**Wind-up spark creature: product brief**

**Who and why**
- We sell design gifts through museum shops and online. Everything we sell is made for us under contract.
- Buyers are adults and teenagers (14 and up) who like to see how a thing works.
- We want a wind-up creature for the desk. It scrambles along on legs and throws real sparks from its tail.

**What it must do**
- Run at least 2 m, for at least 8 seconds, on one full wind.
- Throw sparks that show in a dim room while it runs.
- Scramble over things up to 10 mm high, such as pens and cables.
- Wind up in ten turns or fewer, with no more than 0.2 N m, by either hand.
- Leave no scratches on a polished table.
- Use no battery.

**Limits**
- Standing run down, it fits our gift box: 125 × 115 mm inside, and 75 mm high.
- Mass: 70 g at most.
- Used indoors and dry, at 10 to 35 °C.
- It mates with nothing but the box.

**Supply**
- 50,000 a year.
- It arrives ready to run. Our packers only box it, and the customer assembles nothing.
- Anything that is used up or comes from outside should be a stock item with more than one source.

**Cost**
- Shelf price about 25 USD, which leaves 6 USD ex works, without the box.
- Processes and suppliers are open.

The designer's answer:

**What a hand can put in**

The hand may give 0.2 N m over ten turns. I aim lower, at 0.15 N m after 7.5 turns, which stores ½ × 0.15 × 2π × 7.5 = 3.5 J. That has to walk about 57 g for 2 m and drive a spark wheel fast enough to be worth watching.

A spring in a barrel is the tidy answer. The strip I need is 0.3 mm thick and about 920 mm long, so a half-filled barrel would be 29 mm inside, with a drum and a lid to pay for. An open spiral needs neither, and it shows the buyer what drives the toy. It swells to 41 mm above the key shaft when run down, and the 75 mm box has room for that.

The strip is 301 stainless in power spring temper, 6.5 mm wide. At full wind it bears 6 × 150 / (6.5 × 0.3²) = 1,540 MPa on average. The middle coils see about 1,840 MPa by estimate, against a yield near 1,900. A 12 mm core, 40 thicknesses across, stops the winding there. The tail hooks into the front wall, 27.5 mm from the shaft, and pulls with about 5.5 N. Its 5 mm head goes edgeways through two windows joined by an open tongue. Pressing the tongue shut leaves a 3.4 mm window that the head can't leave.

**Legs that don't meet**

Cranked legs lift by twice their throw, so 10 mm takes more than 5 mm of throw and a guide for each leg. Legs that turn with their axle need only a hub. I put three on each hub and turn the two hubs of an axle 60° apart. Judged by the toes alone, the axle then sinks 17.8 × (1 − cos 30°) = 2.4 mm between steps. Two legs a hub would make that 5.2 mm. Front and rear hubs on one side are about 60° apart too, so the feet come down in diagonal pairs.

Both axles are driven, so that one set pushes while the other climbs. The boots reach 19.9 mm from their axles, so the axles must be more than 39.9 mm apart. Pinions meshing straight with the 40-tooth main gear would put them 29.9 mm apart. A 14-tooth idler on each side gives 46 mm, and leaves 2 mm between the key shaft and the sweeping boots.

The axle pinions have 9 teeth, 4.44:1 up. One axle turn is six steps of 17.8 mm plus the roll of the toes, about 0.12 m. The toy stops with two to three turns left in the spring, so about 5 turns give 5 × 4.44 × 0.12 = 2.7 m without slip.

If the legs of one axle are held, it takes 150 / 4.44 = 34 N mm. The knurls should hold 48 N mm at the loosest fit, by estimate. Lifting half the weight at full reach takes 5 N mm on the axle, or 22 at the key shaft.

The keys sit outside the boots, one at each end, so either hand can wind. Three pawls inside the main gear click over twelve teeth during winding, and push the gear during the run.

**Sparks from 0.15 N m**

On the rear axle, an 8 mm spark wheel would rub at 0.11 m/s. I gear it up 23:1 from there, 102:1 from the keys. At 60 rpm of the keys the rim then runs at 2.6 m/s. Two steps of 4.8:1 would do it, but a 48-tooth wheel on the rear axle would hang within 5 mm of the table. Four small steps keep the gears nearly 10 mm up.

Pressing a flint as a lighter does is out of reach. One newton, with a friction of 0.5 at 4 mm radius, costs 1 × 0.5 × 4 × 102 = 204 N mm at the keys, more than the whole spring. A fine torsion spring gives 0.8 N mm. The wheels touch the flints 7.5 mm above the holder's pin, so that is 0.11 N over both flints, and it costs 22 N mm before losses. I estimate that the greased train takes 47 to 64 N mm to start.

Flint drag doesn't rise with speed, so it can't hold the pace. A five-pointed star on the third gear rocks a zinc anchor about 256 times a second at the start. Its drag grows with the square of the speed.

**Walls, bearings and the 6 dollars**

The price rules out a shell and screws. One 0.5 mm stainless stamping makes the spring-side wall and both ends. A second makes the gear-side wall, and four tabs fold over it. Bare sheet is a thin bearing, so collars are drawn from both walls: 1.2 mm of length for the axles and 1.4 mm for the key shaft. The faster pins turn in plain holes.

At 50,000 a year, moulds and progressive dies pay. The gears are acetal. The three step-up gears have wheel and pinion in one piece, and sleeves that set 0.15 mm of float at each wall. Most gates sit in pockets 0.5 mm deep, so that no stub rubs on a wall. The core and spark wheels are metal injection moulded, because their teeth would be slow to cut. The wheels are then hardened and ground. Legs are 1.2 mm spring wire, flattened at the root, with ABS hubs moulded round them. The flints are the standard 2.4 × 5 mm lighter size. The boots are stock vinyl caps, pushed on warm so that the wire bends them. The ends of the keys' bows are dipped in soft vinyl over a primer, 0.4 mm thick, before the keys are fitted. Their steel is 0.4 mm shorter for it, so the coat takes only about 0.1 mm from the keys' clearance, by its thickness when a key slants. There are no cables or hoses.

**Putting it together**

The frame lies on its side. In go the flint holder with its anchor, the spark train from the tail forward, the spring peg, the axles, the mainspring, and the key shaft with all it carries but the keys. The shaft is turned until the core's tooth drops into the spring's eye. Teeth, ratchet, journals and pivots get a light grease; star, anchor, spark wheels and flints stay dry. The side plate closes everything. Collar, hubs and keys go on from outside, the hubs in a jig, because their angles keep the keys off the table. The toy isn't meant to be opened again.

**Against the brief**

- **Box:** met. It is 110 mm wide, 103 mm long with a boot stretched forward, and about 66 mm high, for a box of 125 × 115 × 75 mm.
- **Mass:** met on the estimate of 57 g, against 70 g.
- **Winding:** met on turns, with 7.5 of the ten and a key for each hand. The torque isn't shown. The spring asks 0.15 N m, which leaves 0.05 N m for the pawls' clicks and friction. These have to be worked out, and the pawls made thinner if they take more.
- **2 m and 8 s:** to be tested. I expect about 2.7 m and 10 s. Run dry, it may manage only half that.
- **Sparks:** to be tested, since the flints are pressed so lightly. If they're too faint, the flint spring must be stiffer, which shortens the run.
- **10 mm obstacles:** missed late in the run, otherwise to be tested. A climb can need 64 + 22 = 86 N mm before leg-train losses, and more at the rear axle, which carries over half the weight. So it's a feat for the first three turns or so, and the last two need a freer train. The keys hang lower than the gears, to 6 mm off the table or less, and may catch on a pen, so they must be shorter or their shaft higher.
- **Scratches:** to be tested. The feet are vinyl, and the keys clear a flat table by about 1 mm at the worst lean, by estimate. Over a pen they reach it: the boots stand 50 mm apart and the key's tips 24 mm farther out, so 10 mm under one side lowers the far key by 10 × 24 / 50 = 5 mm. Bare nickelled steel would scrape there, so vinyl covers each tip from 13 to 16.3 mm off the shaft. A tip touches with the shaft at least 16.3 + 1 − 5 = 12 mm up, and the steel behind the vinyl then stays 3.3 × 12 / 16.3 = 2.4 mm clear, less a few tenths for the slope. The coat adds a little cost, and has to be tried on the table and over pens.
- **No battery, ready to run:** met.
- **Indoor use:** met for dry rooms, since the steels are stainless, plated or blackened, except the core inside the spring. Running at 10 °C, with stiffer grease, is to be tested, and so is the hubs' grip on their axles after long spells at 35 °C.
- **Supply:** met on volume, as the processes suit 50,000 a year. Flints and boots are stock items, but a second source for each has yet to be found.
- **Cost:** not costed. Pieces and assembly must be priced against the 6 USD before release. The open spring, folded tabs, one-piece gears and stock flints and boots serve it.

Some weak spots stay open. The spring's middle coils work within a few percent of yield, so their life must be worked out, and the core made thicker if it falls short. A key forced backwards with about 0.56 N m brings the pawls' spokes close to yield, so they should be wider. Nothing latches the charge, so a hand must hold the legs until the toy is set down. The flints are pressed in, and the customer can't easily replace them. Whether these last two will do is still to be asked of the client.

design.py (build123d, millimetres) builds the pieces and their assembly, and ends with product, the parts list, where each made piece names the folder of its shop programs. Its other words: bodies: what moves as one, the first standing still; joins: how the copies of a body hold; joints: a tree, each at 0 in the pose drawn; stops: copies that meet at the end of a range; couples: gears, screws, belts and cables; followers: pushed along until they touch; rolls: how it runs on the floor; springs: their two ends; order: each copy with the way it comes from, and how far; show: about six seconds of the product at work; along: threaded on before the wire is fixed; pushed: stays until it is moved on; wobbles: wheels off centre; bends: pressed aside as the other moves; limbs: a latch, tab or flap that bends as part of its piece; yearly: how many are made in a year; spec: the ratings, loads, sizes and flows of such a product; tolerances: datums, sizes and fits that matter, by piece. Part 1 of 2:

FILE: design.py
"""Awika: a clockwork creature that scrambles along on twelve booted legs and throws sparks from its tail.

Pieces are drawn in the frame's own axes: X runs from the front wall to the tail, Y up from the lower edge
of the walls, and Z along the shafts, from the middle of the frame toward the side plate.
"""
import math

from build123d import *


# Frame and side plate
SHEET = 0.5
BEND_R = 0.5
BEND_OUT = BEND_R + SHEET
BEND_MID = BEND_R + SHEET / 2
LENGTH = 87
HEIGHT = 12.5
INSIDE = 7.2  # middle of the frame to the inside of a wall
OUTSIDE = INSIDE + SHEET
FLANGE_LIP = 0.7  # straight part of the edge flanges
RELIEF, RELIEF_DEPTH = 0.7, 0.3  # between the frame's flanges and its corners
END_HEIGHT = 11.5
CLINCH_W, CLINCH_L, CLINCH_PITCH = 2.2, 1.8, 8.1
CLINCH_NOTCH = 2.6
CLIP_W, CLIP_L, CLIP_R, CLIP_ANGLE = 5.3, 2.6, 0.8, 100
PLATE_SETBACK = 0.3
NICK_Z, NICK_W, NICK_DEPTH = -1.5, 1.4, 0.5
WINDOW_W, WINDOW_H, WINDOW_R = 3.4, 1.6, 0.3
WINDOW_YS = (3.9, 7.8)
WINDOW_SLIT = 0.6  # frees the tongue between the windows, which stands open until the spring's head is in
AXLE_COLLAR, KEY_COLLAR = 0.7, 0.9  # drawn out of both walls, as bearings

# Fits
PLAY = 0.1  # shafts in punched holes
LOOSE = 0.15  # moulded gears on their journals
GRIP = 0.03  # moulded hubs on steel, besides the knurl
BORE_BAND = (-0.03, 0.035)  # their bores on the axles, whose knurls are low
TIGHT = 0.04  # metal on metal, and square holes
DRIVEN = 0.08  # flints in their collars, and spark wheels on their arbor
STRETCH = 0.2  # boots on the wire
FLOAT = 0.15  # end float on each side
REACH = INSIDE - FLOAT
LEAD = 0.2  # lead-in of bores and shaft ends
DRAFT = 0.6

# A gear's pin gate lies in a pocket, and breaks off under the face that takes the end thrust
GATE_SINK, GATE_POCKET, MAIN_POCKET = 0.5, 1.2, 2
MAIN_GATE, IDLER_GATE, PINION_GATE, SLEEVE_GATE, STAR_GATE, ARBOR_GATE = 3.1, 2.65, 1.5, 1.15, 2.4, 1.1  # from the axis

# Gears as (module, teeth, profile shift)
PRESSURE_ANGLE, BACKLASH = 20, 0.1
ADDENDUM, DEDENDUM = 1.15, 1.4  # in modules: long teeth stay in mesh when the shafts take up their play
MAIN = (0.6, 40, 0)
IDLER = (0.6, 14, 0.15)
AXLE_PINION = (0.6, 9, 0.4)  # its tips pass the front wall by 0.5
AXLE_WHEEL = (0.5, 28, 0)
PINION_1, WHEEL_1 = (0.5, 13, 0.15), (0.5, 28, 0)
PINION_2, WHEEL_2 = (0.5, 10, 0.35), (0.5, 21, 0)
PINION_3, WHEEL_3 = (0.5, 11, 0.3), (0.5, 20, 0)
SPARK_PINION = (0.5, 10, 0.35)  # turns 102 times as fast as the key shaft
WHEEL_FACE, PINION_FACE, WHEEL_GAP = 1.5, 2.5, 0.35
AXLE_WHEEL_Z = 0.7  # lower face
WHEEL_1_Z, WHEEL_2_Z, WHEEL_3_Z = (AXLE_WHEEL_Z - k * (WHEEL_FACE + WHEEL_GAP) for k in (1, 2, 3))
SLEEVE_D, AXLE_SLEEVE_D = 3.2, 4
SEAT = 5  # length over which a gear grips its pin

# Governor: a star on the third gear rocks an anchor, whose drag grows with the square of the speed
STAR_POINTS, STAR_TIP, STAR_ROOT, STAR_BOSS = 5, 4.4, 2.4, 0.3
PALLET_R = 0.3  # on the star's points and the anchor's corners
ANCHOR_T, ANCHOR_HUB_D = 1.9, 4
ANCHOR_SWING = 10.5  # each way, until a pallet bottoms between two points
ANCHOR_JAW = ((-3.6, 1.6), (-4.1, 3.4), (-6.2, 2.8), (-6.55, 4.1), (-5.6, 5.3))  # from the throat over a pallet
ANCHOR_WEIGHT, ANCHOR_HEEL = ((-4.2, 6.5), (-0.5, 6.5)), (-0.5, -4.2)  # the backs of the upper and the lower jaw


def polar(r, angle):
    return Vector(r * math.cos(math.radians(angle)), r * math.sin(math.radians(angle)))


def centres(a, b):
    """Distance between two gears in mesh."""
    return a[0] * ((a[1] + b[1]) / 2 + a[2] + b[2])


# Axes
KEY_AT = Vector(27.5, 8.4)
LEG_DROP = 12  # the leg trains fall away from the key shaft by this angle
TO_FRONT, TO_REAR = 180 + LEG_DROP, -LEG_DROP
TO_STEP_1, TO_STEP_2, TO_STEP_3, TO_SPARK = 34.5, -44.5, 0, 90
FRONT_IDLER_AT = KEY_AT + polar(centres(MAIN, IDLER), TO_FRONT)
REAR_IDLER_AT = KEY_AT + polar(centres(MAIN, IDLER), TO_REAR)
FRONT_AT = FRONT_IDLER_AT + polar(centres(IDLER, AXLE_PINION), TO_FRONT)
REAR_AT = REAR_IDLER_AT + polar(centres(IDLER, AXLE_PINION), TO_REAR)
STEP_1_AT = REAR_AT + polar(centres(AXLE_WHEEL, PINION_1), TO_STEP_1)
STEP_2_AT = STEP_1_AT + polar(centres(WHEEL_1, PINION_2), TO_STEP_2)
STEP_3_AT = STEP_2_AT + polar(centres(WHEEL_2, PINION_3), TO_STEP_3)
SPARK_AT = STEP_3_AT + polar(centres(WHEEL_3, SPARK_PINION), TO_SPARK)
HOLDER_AT = Vector(82.3, 2.8)
PEG_AT = Vector(84.5, 5.6)

# Mainspring
STRIP_T, STRIP_W = 0.3, 6.5
SPRING_Z = -3.8
FULL_WIND = 0.15  # N m, when the coils close on the core after 7.5 turns; the strip then bears 1530 MPa, and 1840 in its middle coils
CORE_D = 12  # 40 thicknesses, so that the coils close before the strip yields
CORE_HOLES, CORE_HOLE_D, CORE_HOLE_R = 4, 2.4, 3.6
WRAP_R = (CORE_D + STRIP_T) / 2
COIL_LEAN = 2  # run down, the coils swell upward and a little to the rear
CRESTS = (40.9, 37.1, 32.9, 27.4, 22.6, 18.3, 14.6, 11.2, 8)  # each coil above the key shaft
COIL_GAP = 0.35  # between the coils below it
TROUGHS = [WRAP_R + k * (STRIP_T + COIL_GAP) for k in reversed(range(len(CRESTS)))]
WRAP_ANGLE, WRAP_PRELOAD = 180, 10  # the last half turn is coiled so many degrees tighter than it sits, and holds its eye on the core's tooth
CORE_LEAD = 0.7  # opens that half turn as the core goes in
COIL_OVAL = 0.95  # the outermost turn is taller than wide: its radius above and below, as a share of half its height
TAIL_ARCS = ((70, 22), (21.8, 60))  # radius and angle, from the front wall up to the first crest
JOG_R, JOG_ANGLE, JOG_L, HEAD_L = 1.4, 46, 0.7, 3.6  # the step through the window and the head behind the wall
NECK_W, NOTCH_D = 3, 4.4
HEAD_W = 5  # passes edgeways through both windows while the tongue is open
EYE_D, EYE_AT = 2.6, 150
TOOTH_D, TOOTH_H, TOOTH_RAMP = 2, 0.5, 25

# Key shaft and what it carries
SQUARE, SQUARE_R, SHAFT_L = 2.5, 0.4, 79
JOURNAL_D, JOURNAL_END = 4.6, 9.1
BUSH_D, BUSH_FLANGE, CORE_END = 6.4, 0.8, -0.5
WASHER_D = 16
MAIN_Z, MAIN_FACE, MAIN_WEB, MAIN_HUB_D = 2.9, 3.8, 1.2, 7.6
RIM_GROOVE = (9, 10.2)  # cores out the rim from behind
RATCHET_TEETH, RATCHET_CREST, RATCHET_ROOT = 12, 7.3, 8
PAWL_CAP_D, PAWL_CAP_H = 8, 0.8
PAWLS, PAWL_HUB_D, PAWL_SWING = 3, 5.8, 55
PAWL_R, PAWL_T, PAWL_NOSE = 7.1, 1.1, 20
SPOKE_AT, SPOKE_W, SPOKE_R = 90, 3, 0.9  # degrees behind a pawl's tip, width and root radius

# Keys
KEY_T = 0.9
KEY_MOUTH = 32.5  # middle of the frame to the mouth of a socket
SOCKET_L, SOCKET_SLANT, SEAM = 7, 2, 0.1
NECK_END, BOW_X, BOW_DROP = 10.5, 16.5, 0.9
BOW_HALF, LOBE_Y, NIB_HALF, NIB_FROM, NIB_TO = 6, 8.2, 2.8, 14.5, 15.9
COAT_T, COAT_R, COAT_EDGE = 0.4, 1, ((4.9, 13), (3.2, 14.7), (3.2, 16.3))  # soft vinyl over each end of a bow, which may touch the table
WAIST, CHEEK, THROAT = 3.8, (4.3, 2), (-4.8, 3.8)
THROAT_R, NIB_ROOT_R = 0.6, 1
EYE_TIPS, EYE_BACK = ((1, 12), (-0.4, 2.5)), (-1.9, 7)
PUPIL_ENDS, PUPIL_BACK = ((2.5, 8.9), (1.7, 4.6)), (-0.9, 6.8)
DENT_X, DENT_W, DENT_DEPTH = 5, 0.9, 0.2

# Axles, hubs, legs and boots
AXLE_D, AXLE_L = 2, 47
HUB_D, HUB_L, HUB_Z, HUB_EDGE = 9, 8.7, 18, 0.4
HUB_CORE_D, HUB_CORE_R, HUB_CORE_DEPTH = 1.2, 2.6, 3.5
LEG_Z, LEGS, HUB_OFFSET = 25.2, 3, 60
WIRE_D, WIRE_R = 1.2, 1.5
LEG_START, ANCHOR_L = 1.2, 1.5  # the flattened end inside the hub
THIGH, SHIN, FOOT, KNEE, ANKLE = 9.3, 9.2, 7, 52, 118
BOOT_D, TOE_D, BOOT_START, CUFF_D, CUFF_DEPTH = 3.8, 4.2, 0.8, 2.4, 1.5
COLLAR_D, COLLAR_L = 6, 3.2
PIVOT_D, PIVOT_HEAD_D, PIVOT_HEAD_H, PIVOT_Z = 3, 4.2, 0.5, 3.2
RIVET_D, RIVET_BORE, RIVET_DEPTH, FLARE_D, FLARE_H = 2.2, 1.3, 0.5, 3.3, 0.45

# Spark unit
THICK_PIN, THIN_PIN, HOLDER_PIN = (1.5, 19), (1.2, 18), (2.4, 16.6)
THICK_PIN_KNURL, THIN_PIN_KNURL = (-4, 3.5), (-6, 1.5)
SPARK_D, SPARK_W, SPARK_BOSS_D, SPARK_BOSS_H = 8, 3.4, 6.4, 0.6
RIDGES, RIDGE_DEPTH, RIDGE_LAND = 44, 0.25, 0.2  # the land as a share of the pitch
TOOTH_ROWS, CROSS_CUT = 4, 0.2  # V grooves of this depth part each ridge into points
SPARK_Z = 2.1  # midway between the two wheels
ARBOR_FLAT, ARBOR_FLANGE_D, ARBOR_FLANGE_H = 1.35, 7, 0.8
STAKE_D, STAKE_H, ARBOR_TIP_D = 3.9, 0.5, 2.4
FLINT_D, FLINT_L = 2.4, 5  # standard lighter flint
FLINT_Y = 7.8  # the wheels' crests meet the middle of the face, and stay on it as it wears
FLINT_ZS = [SPARK_Z + side * (SPARK_BOSS_H + SPARK_W) / 2 for side in (-1, 1)]
HOLDER_H, HOLDER_W, HOLDER_CORNER, FLINT_COLLAR, COLLAR_MOUTH = 10.6, 9, 1.2, 0.8, 0.2
HOLDER_LIFT = -22.5  # lifted off the wheels until the flints meet the rear wall
KNUCKLE_H, CURL_ANGLE, GAP_W, GAP_H = 3.8, 280, 2.8, 2.8
CURL_R = (HOLDER_PIN[0] - TIGHT) / 2
# The flint spring gives 0.8 N mm, or 0.11 N on the flints, and keeps seven eighths of it until they are worn down
COIL_WIRE, COIL_R, COIL_PITCH, COIL_TURNS, COIL_LEGS, COIL_PRELOAD = 0.2, 1.45, 0.3, 6, (3.3, 2.6), 155
PEG_D, PEG_END_D, PEG_L = 2.6, 1.8, 18

KEY_ANGLE = 19
FRONT_ANGLE, REAR_ANGLE = 70, 7  # first leg of the hubs on the side plate's side
ANCHOR_ANGLE = 9.9  # its upper pallet rests on the star

ON_BASE = (Align.CENTER, Align.CENTER, Align.MIN)


def stations(start, heading, run):
    """Point and heading at the ends and middles of a run of straights (a length) and bends (radius, angle to the left)."""
    at, marks = Vector(start), []
    for move in run:
        if isinstance(move, tuple):
            radius, angle = move
            inward = math.copysign(90, angle)
            centre = at + polar(radius, heading + inward)
            marks.append([(centre - polar(radius, heading + inward + angle * f), heading + angle * f) for f in (0, 0.5, 1)])
        else:
            marks.append([(at, heading), (at + polar(move, heading), heading)])
        at, heading = marks[-1][-1]
    return marks


def trail(start, heading, run, aside=0.0):
    """The edges of such a run, or of its parallel to the left."""
    spans = [[p + polar(aside, h + 90) for p, h in mark] for mark in stations(start, heading, run)]
    return [Edge.make_line(*s) if len(s) == 2 else Edge.make_three_point_arc(*s) for s in spans]


def strip(start, heading, run, thickness):
    """The section of a bent strip whose middle line is that run."""
    left, right = (trail(start, heading, run, side * thickness / 2) for side in (1, -1))
    ends = [Edge.make_line(left[-1] @ 1, right[-1] @ 1)], [Edge.make_line(right[0] @ 0, left[0] @ 0)]
    return Face(Wire(left + ends[0] + right[::-1] + ends[1]))


def tip_radius(gear):
    module, teeth, shift = gear
    return module * (teeth / 2 + ADDENDUM + shift / 4)


def toothed(gear, z):
    """The outline of an involute gear at level z, with a tooth on +X."""
    module, teeth, shift = gear
    pressure = math.radians(PRESSURE_ANGLE)
    base, root, tip = module * teeth / 2 * math.cos(pressure), module * (teeth / 2 - DEDENDUM + shift), tip_radius(gear)

    def half(r):
        roll = math.acos(min(1, base / r))
        at_pitch = (math.pi / 2 + 2 * shift * math.tan(pressure) - BACKLASH / 2 / module) / teeth
        return math.degrees(at_pitch + math.tan(pressure) - pressure - math.tan(roll) + roll)

    start = base if base > root + 0.1 else root
    flank = (start, (start + tip) / 2, tip)
    with BuildSketch(Plane.XY.offset(z)) as outline:
        with BuildLine():
            for k in range(teeth):
                middle = 360 * k / teeth
                for side in (-1, 1):
                    ThreePointArc(*[polar(r, middle + side * half(r)) for r in flank])
                    if start > root:
                        Line(polar(root, middle + side * half(root)), polar(start, middle + side * half(root)))
                Line(polar(tip, middle - half(tip)), polar(tip, middle + half(tip)))
                Line(polar(root, middle + half(root)), polar(root, middle + 360 / teeth - half(root)))
        make_face()
    return outline.sketch


def half_section(*points):
    """A closed outline of (radius, z), to revolve about Z."""
    with BuildSketch(Plane.XZ) as outline:
        with BuildLine():
            Polyline(*points, close=True)
        make_face()
    return outline.sketch


def taper(length):
    return abs(length) * math.tan(math.radians(DRAFT))


def sleeve(d, root, end):
    """Half section of a drafted sleeve that stands on level root."""
    return half_section((0, root), (d / 2 + taper(end - root), root), (d / 2, end), (0, end))


def pin_bore(d, low, high, seat):
    """Half section of a bore that grips a pin over the seat (from, to) and opens toward both ends."""
    r = (d - GRIP) / 2
    r_low, r_high = r + taper(seat[0] - low), r + taper(high - seat[1])
    wall = [(r_low + LEAD, low), (r_low, low + LEAD), *[(r, z) for z in seat if low + LEAD < z < high - LEAD], (r_high, high - LEAD), (r_high + LEAD, high)]
    return half_section((0, low), *wall, (0, high))


def gate_pocket(at, up, d=GATE_POCKET):
    """The pocket of a pin gate, in a face that looks up (1) or down (-1)."""
    return Solid.make_cone(d / 2, d / 2 - GATE_SINK / 10, GATE_SINK, Plane(at, z_dir=(0, 0, -up)))


def square_hole(low, high):
    """The seat of the key shaft, with a lead-in at both ends."""
    with BuildPart() as hole:
        for z, ease in ((low, LEAD / 2), (low + LEAD, 0), (high - LEAD, 0), (high, LEAD / 2)):
            with BuildSketch(Plane.XY.offset(z)):
                RectangleRounded(SQUARE - TIGHT + 2 * ease, SQUARE - TIGHT + 2 * ease, SQUARE_R - TIGHT / 2 + ease)
        loft(ruled=True)
    return hole.part


# Holes that both walls have, as (place, diameter)
WALL_HOLES = [
    (STEP_1_AT, THICK_PIN[0] + PLAY),
    (STEP_2_AT, THICK_PIN[0] + PLAY),
    (STEP_3_AT, THIN_PIN[0] + PLAY),
    (SPARK_AT, THIN_PIN[0] + PLAY),
    (HOLDER_AT, HOLDER_PIN[0] + PLAY),
    (PEG_AT, PEG_END_D + PLAY),
]
# And their bearings, as (place, diameter, height of the collar)
WALL_COLLARS = [(FRONT_AT, AXLE_D + PLAY, AXLE_COLLAR), (KEY_AT, JOURNAL_D + PLAY, KEY_COLLAR), (REAR_AT, AXLE_D + PLAY, AXLE_COLLAR)]
PIVOT_HOLE = RIVET_D + PLAY
CLINCH_YS = [HEIGHT / 2 + side * CLINCH_PITCH / 2 for side in (-1, 1)]
CLINCH_DEVELOPED = BEND_MID * math.pi / 2 + CLINCH_L
TONGUE_ROOT, TONGUE_L = SPRING_Z + WINDOW_W / 2, WINDOW_W - WINDOW_SLIT
TONGUE_YS = (WINDOW_YS[0] + WINDOW_H / 2, WINDOW_YS[1] - WINDOW_H / 2)
MIDDLE = Plane.YZ.offset(LENGTH / 2)


def flanged_wall(side, setback):
    """A wall with its two edge flanges turned outward."""
    bend = (BEND_MID, -90 * side)
    run = [FLANGE_LIP, (BEND_MID, 90 * side), HEIGHT - 2 * BEND_OUT, (BEND_MID, 90 * side), FLANGE_LIP]
    section = strip((SHEET / 2, side * (INSIDE + BEND_OUT + FLANGE_LIP)), bend[1], run, SHEET)
    return Solid.extrude(Plane.YZ.offset(setback) * section, (LENGTH - 2 * setback, 0, 0))


def make_frame(clinched=True):
    """The spring-side wall with both end walls; four tabs are clinched over the side plate, and a tongue is pressed shut behind the spring's head."""
    end_wall = [2 * INSIDE - BEND_R]
    with BuildPart() as frame:
        add(flanged_wall(-1, BEND_OUT + RELIEF))
        with BuildSketch(Plane.XY.offset(-OUTSIDE)):
            with Locations((LENGTH / 2, HEIGHT / 2)):
                Rectangle(LENGTH - 2 * BEND_OUT, HEIGHT - 2 * BEND_OUT)
                with GridLocations(LENGTH - 2 * BEND_OUT - RELIEF, HEIGHT - 2 * BEND_OUT, 2, 2):
                    Rectangle(RELIEF, 2 * RELIEF_DEPTH, mode=Mode.SUBTRACT)
        extrude(amount=SHEET)
        with BuildPart(mode=Mode.PRIVATE) as end:
            corner = strip((BEND_OUT, -INSIDE - SHEET / 2), 180, [(BEND_MID, -90), *end_wall], SHEET)
            extrude(Plane.XZ.offset(-HEIGHT / 2) * corner, amount=END_HEIGHT / 2, both=True)
            for y in CLINCH_YS:
                root = (SHEET / 2, INSIDE)
                if clinched:
                    extrude(Plane.XZ.offset(-y) * strip(root, 90, [(BEND_MID, -90)], SHEET), amount=CLINCH_W / 2, both=True)
                    tab, free = Plane((BEND_OUT, y, OUTSIDE)), CLINCH_L
                else:
                    tab, free = Plane((SHEET, y, INSIDE), x_dir=(0, 0, 1), z_dir=(-1, 0, 0)), CLINCH_DEVELOPED
                with BuildSketch(tab) as tongue:
                    Rectangle(free, CLINCH_W, align=(Align.MIN, Align.CENTER))
                    fillet(tongue.vertices().group_by(Axis.X)[-1], CLINCH_W / 2 - 0.1)
                extrude(amount=SHEET)
            with BuildSketch(Plane.YZ):
                for side in (-1, 1):
                    edge = (HEIGHT + side * END_HEIGHT) / 2
                    Polygon((edge, NICK_Z - side * NICK_W / 2), (edge, NICK_Z + side * NICK_W / 2), (edge - side * NICK_DEPTH, NICK_Z), align=None)
            extrude(amount=SHEET, mode=Mode.SUBTRACT)
        add(end.part)
        mirror(end.part, about=MIDDLE)
        with BuildSketch(Plane.YZ):
            with Locations(*[(y, SPRING_Z) for y in WINDOW_YS]):
                RectangleRounded(WINDOW_H, WINDOW_W, WINDOW_R)
            with Locations((sum(WINDOW_YS) / 2, SPRING_Z - (WINDOW_W - WINDOW_SLIT) / 2)):
                Rectangle(WINDOW_YS[1] - WINDOW_YS[0], WINDOW_SLIT)
        extrude(amount=SHEET, mode=Mode.SUBTRACT)
        if not clinched:
            with Locations((0, sum(TONGUE_YS) / 2, SPRING_Z)):
                Box(2 * SHEET, TONGUE_YS[1] - TONGUE_YS[0], WINDOW_W, mode=Mode.SUBTRACT)
            opened = strip((SHEET / 2, TONGUE_ROOT), -90, [(BEND_MID, -90), TONGUE_L - BEND_MID * math.pi / 2], SHEET)
            extrude(Plane.XZ.offset(-TONGUE_YS[0]) * opened, amount=TONGUE_YS[1] - TONGUE_YS[0], dir=(0, 1, 0))
        for at, d, height in WALL_COLLARS:
            with Locations((at.X, at.Y, -OUTSIDE - height)):
                Cylinder((d + SHEET) / 2, height, align=ON_BASE)
        with BuildSketch():
            for at, d, *_ in [*WALL_HOLES, *WALL_COLLARS]:
                with Locations(at):
                    Circle(d / 2)
        extrude(amount=-OUTSIDE - KEY_COLLAR, mode=Mode.SUBTRACT)
    return frame.part


def make_side_plate():
    """The gear-side wall; a clip at each end reaches round the end wall."""
    with BuildPart() as plate:
        add(flanged_wall(1, PLATE_SETBACK))
        with BuildSketch(Plane.XY.offset(INSIDE)):
            with Locations(*[(x, (HEIGHT + side * (CLIP_W + CLINCH_NOTCH)) / 2) for x in (0, LENGTH) for side in (-1, 1)]):
                Rectangle(2 * BEND_OUT, CLINCH_NOTCH)
        extrude(amount=SHEET, mode=Mode.SUBTRACT)
        with BuildPart(mode=Mode.PRIVATE) as clip:
            section = strip((PLATE_SETBACK, INSIDE + SHEET / 2), 180, [PLATE_SETBACK, (BEND_MID, CLIP_ANGLE), CLIP_L], SHEET)
            extrude(Plane.XZ.offset(-HEIGHT / 2) * section, amount=CLIP_W / 2, both=True)
            fillet(clip.edges().filter_by(lambda e: abs(e.length - SHEET) < 1e-6).group_by(Axis.Z)[0], CLIP_R)
        add(clip.part)
        mirror(clip.part, about=MIDDLE)
        for at, d, height in WALL_COLLARS:
            with Locations((at.X, at.Y, OUTSIDE)):
                Cylinder((d + SHEET) / 2, height, align=ON_BASE)
        with BuildSketch(Plane.XY.offset(INSIDE)):
            for at, d, *_ in [*WALL_HOLES, *WALL_COLLARS, (FRONT_IDLER_AT, PIVOT_HOLE), (REAR_IDLER_AT, PIVOT_HOLE)]:
                with Locations(at):
                    Circle(d / 2)
        extrude(amount=SHEET + KEY_COLLAR, mode=Mode.SUBTRACT)
    return plate.part


def spring_run():
    """Start, heading and run of the mainspring about the key shaft, from the tip of its head to its inner end."""
    rise = sum(angle for _, angle in TAIL_ARCS) - COIL_LEAN
    foot = stations(polar(CRESTS[0], 90 - COIL_LEAN), 180 - COIL_LEAN, TAIL_ARCS[::-1])[-1][-1][0]
    # The jog hangs on the outer top edge of the upper window.
    edge = Vector(0, WINDOW_YS[1] + WINDOW_H / 2) - KEY_AT
    offset = foot + polar(JOG_R, rise - 90) - edge
    straight = offset.dot(polar(1, rise)) - math.sqrt((JOG_R - STRIP_T / 2) ** 2 - offset.dot(polar(1, rise - 90)) ** 2)
    turn_in = 90 - rise + JOG_ANGLE
    start = stations(foot, rise + 180, [straight, (JOG_R, turn_in), JOG_L, (JOG_R, -JOG_ANGLE), HEAD_L])[-1][-1][0]
    tail = [HEAD_L, (JOG_R, JOG_ANGLE), JOG_L, (JOG_R, -turn_in), straight, *[(r, -angle) for r, angle in TAIL_ARCS]]
    turning = [r for pair in zip(CRESTS, TROUGHS) for r in pair]
    halves = [(a + b) / 2 for a, b in zip(turning, turning[1:])]
    flank = COIL_OVAL + (1 - COIL_OVAL) * math.sqrt(2)
    oval = [arc for r in halves[:2] for arc in ((COIL_OVAL * r, -45), (flank * r, -90), (COIL_OVAL * r, -45))]
    return start, 90, tail + oval + [(r, -180) for r in halves[2:]] + [(WRAP_R, -WRAP_ANGLE)]


NECK_AT = Vector(0, WINDOW_YS[1]) - KEY_AT
NOTCH_Z = (NECK_W + NOTCH_D) / 2


def make_mainspring():
    """Run down. Two notches leave a neck that passes the front wall, and a head behind it; the eye in the last coil takes the core's tooth."""
    with BuildPart() as spring:
        extrude(strip(*spring_run(), STRIP_T), amount=STRIP_W / 2, both=True)
        with BuildSketch(Plane(NECK_AT, x_dir=(0, 1, 0), z_dir=(1, 0, 0))):
            with Locations((0, NOTCH_Z)):
                Circle(NOTCH_D / 2)
            with Locations((0, HEAD_W / 2)):
                Rectangle(2 * HEAD_L, STRIP_W - HEAD_W, align=(Align.MAX, Align.MIN))
            mirror(about=Plane.XZ)
        extrude(amount=NOTCH_D / 2, both=True, mode=Mode.SUBTRACT)
        with Locations(Plane((0, 0, 0), z_dir=polar(1, EYE_AT))):
            Cylinder(EYE_D / 2, WRAP_R + STRIP_T, align=ON_BASE, mode=Mode.SUBTRACT)
    return spring.part


SHAFT_ANGLE = KEY_ANGLE + 45  # the keys lie along the shaft's diagonals
SHAFT_POINT = [(SQUARE / 2 - 0.1, SHAFT_L / 2), (SQUARE / 2 + 0.4, SHAFT_L / 2 - 0.8)]


def make_key_shaft():
    """Square wire with a short point at each end."""
    with BuildPart() as shaft:
        with BuildSketch():
            RectangleRounded(SQUARE, SQUARE, SQUARE_R)
        extrude(amount=SHAFT_L / 2, both=True)
        ends = [*SHAFT_POINT, *[(r, -z) for r, z in reversed(SHAFT_POINT)]]
        revolve(half_section((0, SHAFT_L / 2), *ends, (0, -SHAFT_L / 2)), Axis.Z, mode=Mode.INTERSECT)
    return shaft.part


CORE_START = BUSH_FLANGE - REACH


def make_spring_core():
    # The tooth's radial face pulls the spring's eye; its back runs out into the core, and lets go when the keys turn on past run-down
    r = CORE_D / 2
    eye_edge = EYE_AT - math.degrees(math.asin(EYE_D / 2 / (r + STRIP_T)))
    tooth = Rot(0, 0, eye_edge - SHAFT_ANGLE) * Pos(0, TOOTH_D / 2, SPRING_Z)
    with BuildPart() as core:
        with Locations(tooth * Rot(0, 90, 0)):
            Cylinder(TOOTH_D / 2, 2 * r, align=ON_BASE)
        split(bisect_by=Plane(tooth * Pos(r + TOOTH_H, -TOOTH_D / 2) * Rot(0, 0, TOOTH_RAMP) * Rot(0, 90, 0)), keep=Keep.BOTTOM)
        with BuildSketch(Plane.XY.offset(CORE_START)):
            Circle(r)
        extrude(amount=CORE_END - CORE_START)
        chamfer(core.edges().sort_by(Axis.Z)[0], CORE_LEAD)
        add(square_hole(CORE_START, CORE_END), mode=Mode.SUBTRACT)
        with Locations((0, 0, CORE_START)), PolarLocations(CORE_HOLE_R, CORE_HOLES):
            Cone(CORE_HOLE_D / 2, CORE_HOLE_D / 2 - taper(CORE_END - CORE_START), CORE_END - CORE_START, align=ON_BASE, mode=Mode.SUBTRACT)
    return core.part


def make_bush():
    # The key shaft's journal in the frame; its flange lies between the wall and the core
    with BuildPart() as bush:
        with Locations((0, 0, -JOURNAL_END)):
            Cylinder(JOURNAL_D / 2, JOURNAL_END - REACH, align=ON_BASE)
        chamfer(bush.edges().sort_by(Axis.Z)[0], LEAD)
        with Locations((0, 0, -REACH)):
            Cylinder(BUSH_D / 2, BUSH_FLANGE, align=ON_BASE)
        add(square_hole(-JOURNAL_END, CORE_START), mode=Mode.SUBTRACT)
    return bush.part


def make_washer():
    # Keeps the wound coils off the main gear
    with BuildPart() as washer:
        with BuildSketch():
            Circle(WASHER_D / 2)
            RectangleRounded(SQUARE + PLAY, SQUARE + PLAY, SQUARE_R, mode=Mode.SUBTRACT)
        extrude(amount=SHEET)
    return washer.part


WASHER_Z = CORE_END + PLAY
SPIGOT_Z = WASHER_Z + SHEET
RECESS_Z = MAIN_Z + MAIN_WEB


def make_main_gear():
    """Runs loose on the pawl ring; the ratchet lies in its recess."""
    pitch, hub_end = 360 / RATCHET_TEETH, SPIGOT_Z + FLOAT
    bore = (JOURNAL_D + LOOSE) / 2
    with BuildPart() as gear:
        extrude(toothed(MAIN, MAIN_Z), amount=MAIN_FACE)
        revolve(sleeve(MAIN_HUB_D, MAIN_Z, hub_end), Axis.Z)
        with BuildSketch(Plane.XY.offset(RECESS_Z)):
            with BuildLine():
                for k in range(RATCHET_TEETH):
                    face = k * pitch
                    Line(polar(RATCHET_ROOT, face), polar(RATCHET_CREST, face))
                    ThreePointArc(polar(RATCHET_CREST, face), polar((RATCHET_CREST + RATCHET_ROOT) / 2, face + pitch / 2), polar(RATCHET_ROOT, face + pitch))
            make_face()
        extrude(amount=MAIN_FACE, dir=(0, 0, 1), mode=Mode.SUBTRACT)
        (near, far), floor = RIM_GROOVE, MAIN_Z + MAIN_FACE - MAIN_WEB
        revolve(half_section((near, MAIN_Z), (far, MAIN_Z), (far - 0.1, floor), (near + 0.1, floor)), Axis.Z, mode=Mode.SUBTRACT)
        revolve(half_section((0, hub_end), (bore, hub_end), (bore, RECESS_Z - LEAD), (bore + LEAD, RECESS_Z), (0, RECESS_Z)), Axis.Z, mode=Mode.SUBTRACT)
        add(gate_pocket((MAIN_GATE, 0, hub_end), -1, MAIN_POCKET), mode=Mode.SUBTRACT)
    return gear.part


PAWL_CAP_Z = REACH - PAWL_CAP_H
PAWL_Z = (RECESS_Z + FLOAT, PAWL_CAP_Z - PLAY)
PAWL_TIPS = [360 / RATCHET_TEETH + 360 * k / PAWLS for k in range(PAWLS)]


def make_pawl_ring():
    """Three springy pawls that click during winding and push during the run; its hub is the journal in the side plate.
    Nothing latches the charge: a hand holds the legs until the toy is set down."""
    r, hub, cap, (low, high) = JOURNAL_D / 2, PAWL_HUB_D / 2, PAWL_CAP_D / 2, PAWL_Z
    inner, nose = PAWL_R - PAWL_T, RATCHET_ROOT - 0.1

    def flank(radius, side):
        """Where the spoke's leading (1) or trailing (-1) edge crosses that radius."""
        return polar(radius, side * math.degrees(math.asin(SPOKE_W / 2 / radius)) - SPOKE_AT)

    with BuildPart() as ring:
        spigot = (0, SPIGOT_Z), (r - LEAD, SPIGOT_Z), (r, SPIGOT_Z + LEAD), (r, low)
        journal = (r, REACH), (r, JOURNAL_END - LEAD), (r - LEAD, JOURNAL_END), (0, JOURNAL_END)
        revolve(half_section(*spigot, (hub, low), (hub, PAWL_CAP_Z), (cap, PAWL_CAP_Z), (cap, REACH), *journal), Axis.Z)
        with BuildSketch(mode=Mode.PRIVATE) as pawl:
            with BuildLine():
                Polyline(polar(PAWL_R, -PAWL_NOSE), polar(nose, -2), polar(nose, 0), polar(inner, 0))
                ThreePointArc(polar(inner, 0), polar(inner, -SPOKE_AT / 2), flank(inner, 1))
                Polyline(flank(inner, 1), flank(r, 1), flank(r, -1), flank(PAWL_R, -1))
                ThreePointArc(flank(PAWL_R, -1), polar(PAWL_R, -SPOKE_AT / 2), polar(PAWL_R, -PAWL_NOSE))
            make_face()
        with BuildSketch(mode=Mode.PRIVATE) as pawls:
            Circle(hub)
            with PolarLocations(0, PAWLS, PAWL_TIPS[0]):
                add(pawl.sketch)
            corners = [p.rotate(Axis.Z, tip) for tip in PAWL_TIPS for p in (flank(inner, 1), flank(hub, 1), flank(hub, -1), flank(PAWL_R, -1))]
            fillet([pawls.vertices().sort_by_distance(p)[0] for p in corners], SPOKE_R)
        extrude(Pos(0, 0, low) * pawls.sketch, amount=high - low, dir=(0, 0, 1))
        with BuildSketch(Plane.XY.offset(high)):
            add(pawls.sketch)
            Circle(cap, mode=Mode.INTERSECT)
        extrude(amount=PAWL_CAP_Z - high, dir=(0, 0, 1))
        add(square_hole(SPIGOT_Z, JOURNAL_END), mode=Mode.SUBTRACT)
    return ring.part


SOCKET_FLAT = SQUARE - 2 * SQUARE_R
SOCKET_R = SQUARE_R + (KEY_T - TIGHT) / 2  # middle line of the socket's corners
RIDGE = SOCKET_FLAT / math.sqrt(2) + SOCKET_R
NECK_HALF = SOCKET_FLAT + SOCKET_R * math.pi / 2


def neck_run(fold):
    """Start, heading and run across the neck of a key: fold 1 is the socket's V, and 0 is flat."""
    def bend(angle):
        return (SOCKET_R / fold, angle * fold) if fold else SOCKET_R * math.radians(angle)

    ridge = (0, -BOW_DROP - (RIDGE - BOW_DROP) * fold)
    edge, heading = stations(ridge, 0, [bend(45), SOCKET_FLAT, bend(45)])[-1][-1]
    return Vector(-edge.X, edge.Y), -heading, [bend(45), SOCKET_FLAT, bend(90), SOCKET_FLAT, bend(45)]


NECK_STATIONS = [(SOCKET_L + (NECK_END - SOCKET_L) * k / 3, 1 - k / 3) for k in range(4)]


def key_bow():
    """The figure-eight with its nibs and two eyes, about its own middle."""
    neck = NECK_END - BOW_X
    with BuildSketch() as bow:
        with BuildLine():
            Polyline((WAIST, 0), (neck, 0), (neck, NECK_HALF), THROAT)
            ThreePointArc(THROAT, (-BOW_HALF, LOBE_Y), (-NIB_HALF, NIB_FROM))
            FilletPolyline((-NIB_HALF, NIB_FROM), (-NIB_HALF, NIB_TO), (NIB_HALF, NIB_TO), (NIB_HALF, NIB_FROM), radius=0.6)
            ThreePointArc((NIB_HALF, NIB_FROM), (BOW_HALF, LOBE_Y), CHEEK)
            TangentArc((WAIST, 0), CHEEK, tangent=(0, 1))
        make_face()
        fillet(bow.vertices().sort_by_distance((*THROAT, 0))[0], THROAT_R)
        fillet([bow.vertices().sort_by_distance((side * NIB_HALF, NIB_FROM, 0))[0] for side in (-1, 1)], NIB_ROOT_R)
        with BuildSketch(mode=Mode.SUBTRACT) as eye:
            with BuildLine():
                ThreePointArc(EYE_TIPS[0], EYE_BACK, EYE_TIPS[1])
                ThreePointArc(PUPIL_ENDS[0], PUPIL_BACK, PUPIL_ENDS[1])
                for tip, end in zip(EYE_TIPS, PUPIL_ENDS):
                    Line(tip, end)
            make_face()
            fillet(eye.vertices(), 0.35)
        mirror(about=Plane.XZ)
    return bow.sketch


def make_key(crimped=True):
    """The socket lies along X from its mouth; its two flaps are crimped round the shaft."""
    flap = [(SOCKET_R, 45), SOCKET_FLAT, (SOCKET_R, 45 - math.degrees(SEAM / 2 / SOCKET_R))] if crimped else [NECK_HALF - SEAM / 2]
    start, heading, vee = neck_run(1)
    with BuildPart() as key:
        with BuildPart(mode=Mode.PRIVATE) as side:
            extrude(Plane.YZ * strip((RIDGE, 0), 90, flap, KEY_T), amount=SOCKET_L, dir=(1, 0, 0))
            top = RIDGE + KEY_T / 2 if crimped else NECK_HALF
            split(bisect_by=Plane((SOCKET_L, 0, 0), z_dir=(-top, 0, -SOCKET_SLANT)))
        extrude(Plane.YZ * strip(start, heading, vee, KEY_T), amount=SOCKET_L, dir=(1, 0, 0))
        add(side.part)
        mirror(side.part, about=Plane.XZ)
        loft([Plane.YZ.offset(x) * strip(*neck_run(fold), KEY_T) for x, fold in NECK_STATIONS])
        extrude(Pos(BOW_X, 0, -BOW_DROP) * key_bow(), amount=KEY_T / 2, both=True)
        if crimped:
            for angle in (-45, 45):
                with Locations(Rot(angle, 0, 0) * Pos(DENT_X, 0, -(SQUARE - TIGHT) / 2 - KEY_T)):
                    Box(DENT_W, 2 * SQUARE, 2 * DENT_DEPTH, mode=Mode.SUBTRACT)
    return key.part


def make_key_coat():
    """Soft vinyl, dipped over one end of a bow; about the bow's middle."""
    edge = [*COAT_EDGE, *[(-x, y) for x, y in COAT_EDGE[::-1]]]
    with BuildPart() as coat:
        with BuildSketch():
            with BuildLine():
                FilletPolyline(*edge, radius=COAT_R)
                Line(edge[-1], edge[0])
            make_face()
        extrude(amount=KEY_T / 2 + COAT_T, both=True)
        extrude(key_bow(), amount=KEY_T / 2, both=True, mode=Mode.SUBTRACT)
    return coat.part


def make_idler():
    low, bore = PIVOT_Z + FLOAT, (PIVOT_D + LOOSE) / 2
    with BuildPart() as idler:
        extrude(toothed(IDLER, low), amount=REACH - low)
        revolve(half_section((0, low), (bore + LEAD, low), (bore, low + LEAD), (bore, REACH - LEAD), (bore + LEAD, REACH), (0, REACH)), Axis.Z, mode=Mode.SUBTRACT)
        add(gate_pocket((IDLER_GATE, 0, REACH), 1), mode=Mode.SUBTRACT)
    return idler.part


PIVOT_BODY = [(0, PIVOT_Z - PIVOT_HEAD_H), (PIVOT_HEAD_D / 2, PIVOT_Z - PIVOT_HEAD_H), (PIVOT_HEAD_D / 2, PIVOT_Z), (PIVOT_D / 2, PIVOT_Z), (PIVOT_D / 2, INSIDE), (RIVET_D / 2, INSIDE)]
PIVOT_HOLLOW = [(RIVET_BORE / 2, OUTSIDE - RIVET_DEPTH), (0, OUTSIDE - RIVET_DEPTH - 0.3)]


def make_idler_pivot():
    """A shoulder rivet; its hollow end is flared over the side plate."""
    top = OUTSIDE + FLARE_H
    with BuildPart() as pivot:
        with BuildSketch(Plane.XZ):
            with BuildLine():
                Polyline(*PIVOT_BODY, (RIVET_D / 2, OUTSIDE), (FLARE_D / 2, OUTSIDE))
                TangentArc((FLARE_D / 2, OUTSIDE), (FLARE_D / 2 - FLARE_H, top), tangent=(0, 1))
                Polyline((FLARE_D / 2 - FLARE_H, top), (RIVET_BORE / 2, OUTSIDE), *PIVOT_HOLLOW, PIVOT_BODY[0])
            make_face()
        revolve(axis=Axis.Z)
    return pivot.part


def pin(d, length):
    with BuildPart() as rod:
        Cylinder(d / 2, length)
        chamfer(rod.edges().filter_by(GeomType.CIRCLE), LEAD)
    return rod.part


def make_front_axle():
    """Knurled under both hubs and its pinion; the knurls stand 0.03 proud, and pass the walls' collars."""
    return pin(AXLE_D, AXLE_L)


def make_rear_axle():
    """Knurled under its collar too, which takes the axle's end thrust."""
    return pin(AXLE_D, AXLE_L)


def make_thick_pin():
    """Its knurl stands 0.05 proud, inside the gear."""
    return pin(*THICK_PIN)


def make_thin_pin():
    """Its knurl stands 0.05 proud, inside the gear."""
    return pin(*THIN_PIN)


def make_holder_pin():
    return pin(*HOLDER_PIN)


AXLE_SEAT = (AXLE_WHEEL_Z, REACH)
COLLAR_Z = OUTSIDE + AXLE_COLLAR + FLOAT


def make_front_pinion():
    """Its sleeve spans the frame and sets the axle's end float."""
    with BuildPart() as pinion:
        extrude(toothed(AXLE_PINION, MAIN_Z), amount=REACH - MAIN_Z)
        revolve(sleeve(AXLE_SLEEVE_D, MAIN_Z, -REACH), Axis.Z)
        revolve(pin_bore(AXLE_D, -REACH, REACH, (-REACH / 2, REACH)), Axis.Z, mode=Mode.SUBTRACT)
        add(gate_pocket((PINION_GATE, 0, -REACH), -1), mode=Mode.SUBTRACT)
    return pinion.part


def make_rear_gear():
    """The rear axle's pinion, with the wheel that drives the spark train."""
    with BuildPart() as gear:
        extrude(toothed(AXLE_WHEEL, AXLE_WHEEL_Z), amount=WHEEL_FACE)
        extrude(toothed(AXLE_PINION, AXLE_WHEEL_Z + WHEEL_FACE), amount=REACH - AXLE_WHEEL_Z - WHEEL_FACE)
        revolve(pin_bore(AXLE_D, AXLE_WHEEL_Z, REACH, AXLE_SEAT), Axis.Z, mode=Mode.SUBTRACT)
    return gear.part


def make_collar():
    with BuildPart() as collar:
        Cylinder(COLLAR_D / 2, COLLAR_L, align=ON_BASE)
        fillet(collar.edges().sort_by(Axis.Z)[-1], HUB_EDGE)
        revolve(pin_bore(AXLE_D, 0, COLLAR_L, (0, COLLAR_L)), Axis.Z, mode=Mode.SUBTRACT)
    return collar.part


def step_gear(wheel, pinion, low, pin_d, gate, up, star=None):
    """Wheel and pinion in one, with a sleeve to each wall and a gate's pocket at the end that up names; star is an outline that stands on the wheel's other face."""
    between, high = low + WHEEL_FACE, low + WHEEL_FACE + PINION_FACE
    with BuildPart() as gear:
        extrude(toothed(wheel, low), amount=WHEEL_FACE)
        extrude(toothed(pinion, between), amount=PINION_FACE)
        if star:
            extrude(Pos(0, 0, low) * star, amount=low + REACH - STAR_BOSS, dir=(0, 0, -1))
        revolve(sleeve(SLEEVE_D, low, -REACH), Axis.Z)
        revolve(sleeve(SLEEVE_D, high, REACH), Axis.Z)
        revolve(pin_bore(pin_d, -REACH, REACH, (low, low + SEAT)), Axis.Z, mode=Mode.SUBTRACT)
        add(gate_pocket((gate, 0, up * REACH), up), mode=Mode.SUBTRACT)
    return gear.part


def make_first_gear():
    return step_gear(WHEEL_1, PINION_1, WHEEL_1_Z, THICK_PIN[0], SLEEVE_GATE, 1)


def make_second_gear():
    return step_gear(WHEEL_2, PINION_2, WHEEL_2_Z, THICK_PIN[0], SLEEVE_GATE, -1)


def make_third_gear():
    """It carries the governor's star."""
    with BuildSketch() as star:
        Polygon(*[polar(r, 360 * (k + f) / STAR_POINTS) for k in range(STAR_POINTS) for r, f in ((STAR_TIP, 0), (STAR_ROOT, 0.5))], align=None)
        fillet(star.vertices(), PALLET_R)
    return step_gear(WHEEL_3, PINION_3, WHEEL_3_Z, THIN_PIN[0], STAR_GATE, -1, star.sketch)


ANCHOR_Z = PLAY - INSIDE


def make_anchor():
    # Rocks freely on the holder pin, between the wall and the flint holder; its pallets span a point and a half of the star
    hub, bore = ANCHOR_HUB_D / 2, (HOLDER_PIN[0] + PLAY) / 2
    jaws = [(0, hub), *(ANCHOR_JAW + ANCHOR_WEIGHT)[::-1], *[(x, -y) for x, y in ANCHOR_JAW], ANCHOR_HEEL, (0, -hub)]
    with BuildPart() as anchor:
        with BuildSketch():
            with BuildLine():
                FilletPolyline(*jaws, radius=PALLET_R)
                ThreePointArc(jaws[-1], (hub, 0), jaws[0])
            make_face()
        extrude(amount=ANCHOR_T, dir=(0, 0, 1))
        revolve(half_section((0, 0), (bore, 0), (bore, ANCHOR_T - LEAD), (bore + LEAD, ANCHOR_T), (0, ANCHOR_T)), Axis.Z, mode=Mode.SUBTRACT)
    return anchor.part


WHEEL_ZS = [z - SPARK_W / 2 - SPARK_BOSS_H for z in FLINT_ZS]
ARBOR_SHOULDER = WHEEL_ZS[0]


def make_spark_arbor(staked=True):
    """Pinion, flange and a seat with a flat for both spark wheels; the seat's end is hot-staked over the outer wheel."""
    flange, neck = ARBOR_SHOULDER - ARBOR_FLANGE_H, FLINT_ZS[1] + SPARK_W / 2
    with BuildPart() as arbor:
        with BuildSketch(Plane.XY.offset(ARBOR_SHOULDER)) as seat:
            Circle(SLEEVE_D / 2)
            split(bisect_by=Plane.YZ.offset(ARBOR_FLAT), keep=Keep.BOTTOM)
        tip = math.pi * ARBOR_TIP_D**2 / 4
        stock = 0 if staked else STAKE_H * (math.pi * STAKE_D**2 / 4 - tip) / (seat.sketch.area - tip)
        extrude(amount=neck + stock - ARBOR_SHOULDER)
        if staked:
            with Locations((0, 0, neck)):
                Cylinder(STAKE_D / 2, STAKE_H, align=ON_BASE)
        else:
            chamfer(arbor.faces().sort_by(Axis.Z)[-1].edges(), LEAD / 2)
        revolve(sleeve(ARBOR_TIP_D, neck, REACH), Axis.Z)
        with Locations((0, 0, flange)):
            Cylinder(ARBOR_FLANGE_D / 2, ARBOR_FLANGE_H, align=ON_BASE)
        extrude(toothed(SPARK_PINION, -REACH), amount=flange + REACH)
        revolve(pin_bore(THIN_PIN[0], -REACH, REACH, (flange, flange + SEAT)), Axis.Z, mode=Mode.SUBTRACT)
        add(gate_pocket((ARBOR_GATE, 0, -REACH), -1), mode=Mode.SUBTRACT)
    return arbor.part


def rim_profile():
    """The spark wheel's ground rim as (radius, z): a row of points between each two cross cuts."""
    row, crest = SPARK_W / TOOTH_ROWS, SPARK_D / 2
    flanks = (crest, CROSS_CUT), (crest, row - CROSS_CUT), (crest - CROSS_CUT, row)
    return [(crest - CROSS_CUT, SPARK_BOSS_H), *[(r, SPARK_BOSS_H + k * row + z) for k in range(TOOTH_ROWS) for r, z in flanks]]


def make_spark_wheel(stock=0.0):
    """A rim of saw teeth that lead with a radial face; grinding the stock off their crests leaves the cutting edges.
    The boss stands on z = 0, toward the arbor's flange, and spaces the two wheels."""
    pitch, crest, root = 360 / RIDGES, SPARK_D / 2, SPARK_D / 2 - RIDGE_DEPTH
    tooth = (crest, -RIDGE_LAND), (crest + stock, -RIDGE_LAND / 2), (crest + stock, 0), (root, 0)
    with BuildPart() as wheel:
        with BuildSketch(Plane.XY.offset(SPARK_BOSS_H)):
            Polygon(*[polar(r, (k + f) * pitch) for k in range(RIDGES) for r, f in tooth if stock or f != -RIDGE_LAND / 2], align=None)
        extrude(amount=SPARK_W)
        if not stock:
            revolve(half_section(*rim_profile(), (SPARK_D, SPARK_BOSS_H + SPARK_W), (SPARK_D, SPARK_BOSS_H)), Axis.Z, mode=Mode.SUBTRACT)
        Cone(SPARK_BOSS_D / 2, SPARK_BOSS_D / 2 + 0.1, SPARK_BOSS_H, align=ON_BASE)
        with BuildSketch():
            Circle((SLEEVE_D - DRIVEN) / 2)
            split(bisect_by=Plane.YZ.offset(ARBOR_FLAT - DRIVEN / 2), keep=Keep.BOTTOM)
        extrude(amount=SPARK_BOSS_H + SPARK_W, mode=Mode.SUBTRACT)
    return wheel.part


KNUCKLE_Z = (ANCHOR_Z + ANCHOR_T + PLAY, REACH)


def make_flint_holder():
    """Curled round its pin; the flints sit in two drawn collars, and the spring in a gap of the curl."""
    with BuildPart() as holder:
        knuckle = strip((-CURL_R - SHEET / 2, KNUCKLE_H), -90, [KNUCKLE_H, (CURL_R + SHEET / 2, CURL_ANGLE)], SHEET)
        extrude(Pos(0, 0, KNUCKLE_Z[0]) * knuckle, amount=KNUCKLE_Z[1] - KNUCKLE_Z[0], dir=(0, 0, 1))
        back = Plane.YZ.offset(-CURL_R)
        with BuildSketch(back) as blade:
            with Locations((KNUCKLE_H, SPARK_Z)):
                Rectangle(HOLDER_H - KNUCKLE_H, HOLDER_W, align=(Align.MIN, Align.CENTER))
            fillet(blade.vertices().group_by(Axis.X)[-1], HOLDER_CORNER)
        extrude(amount=-SHEET)
        with Locations((0, 0, SPARK_Z)):
            Box(4 * CURL_R, 2 * GAP_H, GAP_W, mode=Mode.SUBTRACT)
        with BuildSketch(back):
            with Locations(*[(FLINT_Y, z) for z in FLINT_ZS]):
                Circle((FLINT_D - DRIVEN + SHEET) / 2)
        extrude(amount=FLINT_COLLAR)
        with BuildSketch(back):
            with Locations(*[(FLINT_Y, z) for z in FLINT_ZS]):
                Circle((FLINT_D - DRIVEN) / 2)
        extrude(amount=FLINT_COLLAR, both=True, mode=Mode.SUBTRACT)
        fillet([e for wire in holder.faces().sort_by(Axis.X)[0].inner_wires() for e in wire.edges()], COLLAR_MOUTH)
    return holder.part


def make_flint():
    with BuildPart() as flint:
        Cylinder(FLINT_D / 2, FLINT_L, align=ON_BASE)
        chamfer(flint.edges().filter_by(GeomType.CIRCLE), 0.1)
    return flint.part


def bearing(point):
    return math.degrees(math.atan2(point.Y, point.X))


# The flint spring's legs leave its coil where they just touch the holder and the peg.
GAP_EDGE = Vector(-CURL_R, GAP_H)
TO_PEG = PEG_AT - HOLDER_AT
COIL_FROM = bearing(GAP_EDGE) + math.degrees(math.acos((COIL_R + COIL_WIRE / 2) / GAP_EDGE.length))
COIL_TO = bearing(TO_PEG) - math.degrees(math.acos((COIL_R + (COIL_WIRE + PEG_D) / 2) / TO_PEG.length))
COIL_ANGLE = 360 * COIL_TURNS + COIL_TO - COIL_FROM
COIL_L = COIL_PITCH * COIL_ANGLE / 360
COIL_TIPS = (
    polar(COIL_R, COIL_FROM) + polar(COIL_LEGS[0], COIL_FROM - 90) + Vector(0, 0, -COIL_L / 2),
    polar(COIL_R, COIL_TO) + polar(COIL_LEGS[1], COIL_TO + 90) + Vector(0, 0, COIL_L / 2),
)


def make_flint_spring():
    # A torsion spring between the holder's back and the peg
    with BuildPart() as spring:
        with BuildLine() as wire:
            coil = Helix(COIL_PITCH, COIL_L, COIL_R, center=(0, 0, -COIL_L / 2), mode=Mode.PRIVATE).rotate(Axis.Z, COIL_FROM)
            add(coil)
            Line(coil @ 0 - (coil % 0) * COIL_LEGS[0], coil @ 0)
            Line(coil @ 1, coil @ 1 + (coil % 1) * COIL_LEGS[1])
        with BuildSketch(Plane(coil @ 0 - (coil % 0) * COIL_LEGS[0], z_dir=coil % 0)):
            Circle(COIL_WIRE / 2)
        sweep(path=wire.wire())
    return spring.part


def make_spring_peg():
    with BuildPart() as peg:
        Cylinder(PEG_END_D / 2, PEG_L)
        fillet(peg.edges().filter_by(GeomType.CIRCLE), HUB_EDGE)
        Cylinder(PEG_D / 2, 2 * INSIDE - PLAY)
    return peg.part


LEG_ANGLES = [360 * k / LEGS for k in range(LEGS)]
ANCHOR_END = LEG_START + ANCHOR_L + 1.2 * WIRE_D


def leg_anchor():
    """The end of a leg, hammered flat so that it can neither turn in the hub nor pull out."""
    with BuildPart() as anchor:
        for x in (LEG_START, LEG_START + ANCHOR_L):
            with BuildSketch(Plane.YZ.offset(x)):
                Ellipse(0.98 * WIRE_D, 0.2 * WIRE_D)
        with BuildSketch(Plane.YZ.offset(ANCHOR_END)):
            Circle(WIRE_D / 2)
        loft(ruled=True)
    return anchor.part

def make_hub(inserts=True):
    """Moulded round three legs, which lie in z = 0; the inner face has a blind seat for the axle and three core holes."""
    inner, floor, bore = HUB_Z - LEG_Z, AXLE_L / 2 - LEG_Z, (AXLE_D - GRIP) / 2
    outer = inner + HUB_L
    with BuildPart() as hub:
        with BuildSketch(Plane.XZ) as outline:
            Polygon((0, inner), (HUB_D / 2 - taper(inner), inner), (HUB_D / 2, 0), (HUB_D / 2 - taper(outer), outer), (0, outer), align=None)
            fillet([v for v in outline.vertices() if v.X > 0 and v.Y != 0], HUB_EDGE)
        revolve(axis=Axis.Z)
        revolve(half_section((0, inner), (bore + LEAD, inner), (bore, inner + LEAD), (bore, floor), (0, floor)), Axis.Z, mode=Mode.SUBTRACT)
        with Locations((0, 0, inner)), PolarLocations(HUB_CORE_R, LEGS):
            Cone(HUB_CORE_D / 2, HUB_CORE_D / 2 - taper(HUB_CORE_DEPTH), HUB_CORE_DEPTH, align=ON_BASE, mode=Mode.SUBTRACT)
        if inserts:
            with PolarLocations(0, LEGS):
                add(make_leg(), mode=Mode.SUBTRACT)
    return hub.part


def make_mirrored_hub(inserts=True):
    """For the spring's side: its toes point the same way as the other side's."""
    with BuildPart() as hub:
        add(mirror(make_hub(inserts), about=Plane.XY, mode=Mode.PRIVATE))
    return hub.part


KNEE_CUT, ANKLE_CUT = (WIRE_R * math.tan(math.radians(angle / 2)) for angle in (KNEE, ANKLE))
LEG_RUN = [THIGH - ANCHOR_END - KNEE_CUT, (WIRE_R, KNEE), SHIN - KNEE_CUT - ANKLE_CUT, (WIRE_R, -ANKLE), FOOT - ANKLE_CUT]
CUFF = Vector(THIGH, 0) + polar(BOOT_START, KNEE)
BOOT_RUN = [SHIN - BOOT_START - ANKLE_CUT, *LEG_RUN[3:]]
TOE = Vector(THIGH, 0) + polar(SHIN, KNEE) + polar(FOOT, KNEE - ANKLE)


def make_leg():
    """About the axle, with the thigh along X."""
    with BuildPart() as leg:
        with BuildSketch(Plane.YZ.offset(ANCHOR_END)):
            Circle(WIRE_D / 2)
        sweep(path=Wire(trail((ANCHOR_END, 0), 0, LEG_RUN)))
        add(leg_anchor())
    return leg.part


def boot_hollow():
    """The room for the wire, with a wide mouth at the cuff."""
    r = (WIRE_D - STRETCH) / 2
    with BuildPart() as hollow:
        with BuildSketch(Plane((0, 0, 0), z_dir=(1, 0, 0))):
            Circle(r)
        sweep(path=Wire(trail((0, 0), 0, BOOT_RUN)))
        with BuildSketch():
            Polygon((0, 0), (CUFF_DEPTH, 0), (CUFF_DEPTH, r - 0.05), (0, CUFF_D / 2), align=None)
        revolve(axis=Axis.X)
    return hollow.part


def boot_body():
    """The outside of a boot: the shank runs along X from the cuff."""
    r, shank, foot = BOOT_D / 2, BOOT_RUN[0], BOOT_RUN[2]
    instep, heading = stations((0, 0), 0, BOOT_RUN)[1][-1]
    with BuildPart() as body:
        with BuildSketch() as outline:
            Rectangle(shank, r, align=Align.MIN)
            fillet(outline.vertices().group_by(Axis.X)[0].sort_by(Axis.Y)[-1], 0.5)
        revolve(axis=Axis.X)
        with BuildSketch(Plane.YZ.offset(shank)):
            Circle(r)
            split(bisect_by=Plane.YZ.offset(-WIRE_R))
        revolve(axis=Axis((shank, -WIRE_R, 0), (0, 0, -1)), revolution_arc=ANKLE)
        with BuildSketch(Plane(instep, x_dir=polar(1, heading), z_dir=(0, 0, 1))):
            with BuildLine():
                Polyline((foot + TOE_D / 2, 0), (0, 0), (0, r), (foot, TOE_D / 2))
                RadiusArc((foot, TOE_D / 2), (foot + TOE_D / 2, 0), TOE_D / 2)
            make_face()
        revolve(axis=Axis(instep, polar(1, heading)))
    return body.part


def make_boot():
    with BuildPart() as boot:
        add(boot_body())
        add(boot_hollow(), mode=Mode.SUBTRACT)
    return boot.part


def in_mesh(angle, driver, follower, way):
    """The follower's angle, for a driver at angle and a follower that lies that way from it."""
    return way + 180 + (180 - (angle - way) * driver[1]) / follower[1]


FRONT_IDLER_ANGLE = in_mesh(SHAFT_ANGLE, MAIN, IDLER, TO_FRONT)
REAR_IDLER_ANGLE = in_mesh(SHAFT_ANGLE, MAIN, IDLER, TO_REAR)
FRONT_PINION_ANGLE = in_mesh(FRONT_IDLER_ANGLE, IDLER, AXLE_PINION, TO_FRONT)
REAR_GEAR_ANGLE = in_mesh(REAR_IDLER_ANGLE, IDLER, AXLE_PINION, TO_REAR)
STEP_1_ANGLE = in_mesh(REAR_GEAR_ANGLE, AXLE_WHEEL, PINION_1, TO_STEP_1)
STEP_2_ANGLE = in_mesh(STEP_1_ANGLE, WHEEL_1, PINION_2, TO_STEP_2)
STEP_3_ANGLE = in_mesh(STEP_2_ANGLE, WHEEL_2, PINION_3, TO_STEP_3)
SPARK_ANGLE = in_mesh(STEP_3_ANGLE, WHEEL_3, SPARK_PINION, TO_SPARK)

# Hubs as (axle, side, angle of the first leg): front and rear on the side plate's side, then on the spring's side
HUBS = [(at, side, angle + HUB_OFFSET * (side < 0)) for side in (1, -1) for at, angle in ((FRONT_AT, FRONT_ANGLE), (REAR_AT, REAR_ANGLE))]
LEG_PLACES = [Pos(at.X, at.Y, side * LEG_Z) * Rot(0, 0, angle + a) for at, side, angle in HUBS for a in LEG_ANGLES]

TOES = [min(((place * Pos(TOE)).position for place in LEG_PLACES[k * LEGS:(k + 1) * LEGS]), key=lambda p: p.Y) for k in (1, 2, 3)]
UP = (TOES[2] - TOES[0]).cross(TOES[1] - TOES[0]).normalized()
STANCE = Plane(UP * (UP.dot(TOES[0]) - TOE_D / 2), x_dir=Vector(1, 0, 0).cross(UP), z_dir=UP).location.inverse()


def on(at, angle=0.0, z=0.0):
    """The place of a piece on the shaft through at."""
    return STANCE * Pos(at.X, at.Y, z) * Rot(0, 0, angle)


def spot(at, z=0.0):
    return list(on(at, z=at.Z + z).position)


def way(x, y, z):
    return list((STANCE * Pos(x, y, z)).position - STANCE.position)


# The holder stands upright, and each flint's face lies flat on the crests of its wheel.
FLINT_X = SPARK_AT.X - HOLDER_AT.X + SPARK_D / 2 + FLINT_L

KEY_PLACES = [on(KEY_AT, angle, side * KEY_MOUTH) * Plane((0, 0, 0), (0, 0, side), (1, 0, 0)).location for side, angle in ((1, KEY_ANGLE), (-1, KEY_ANGLE - 90))]
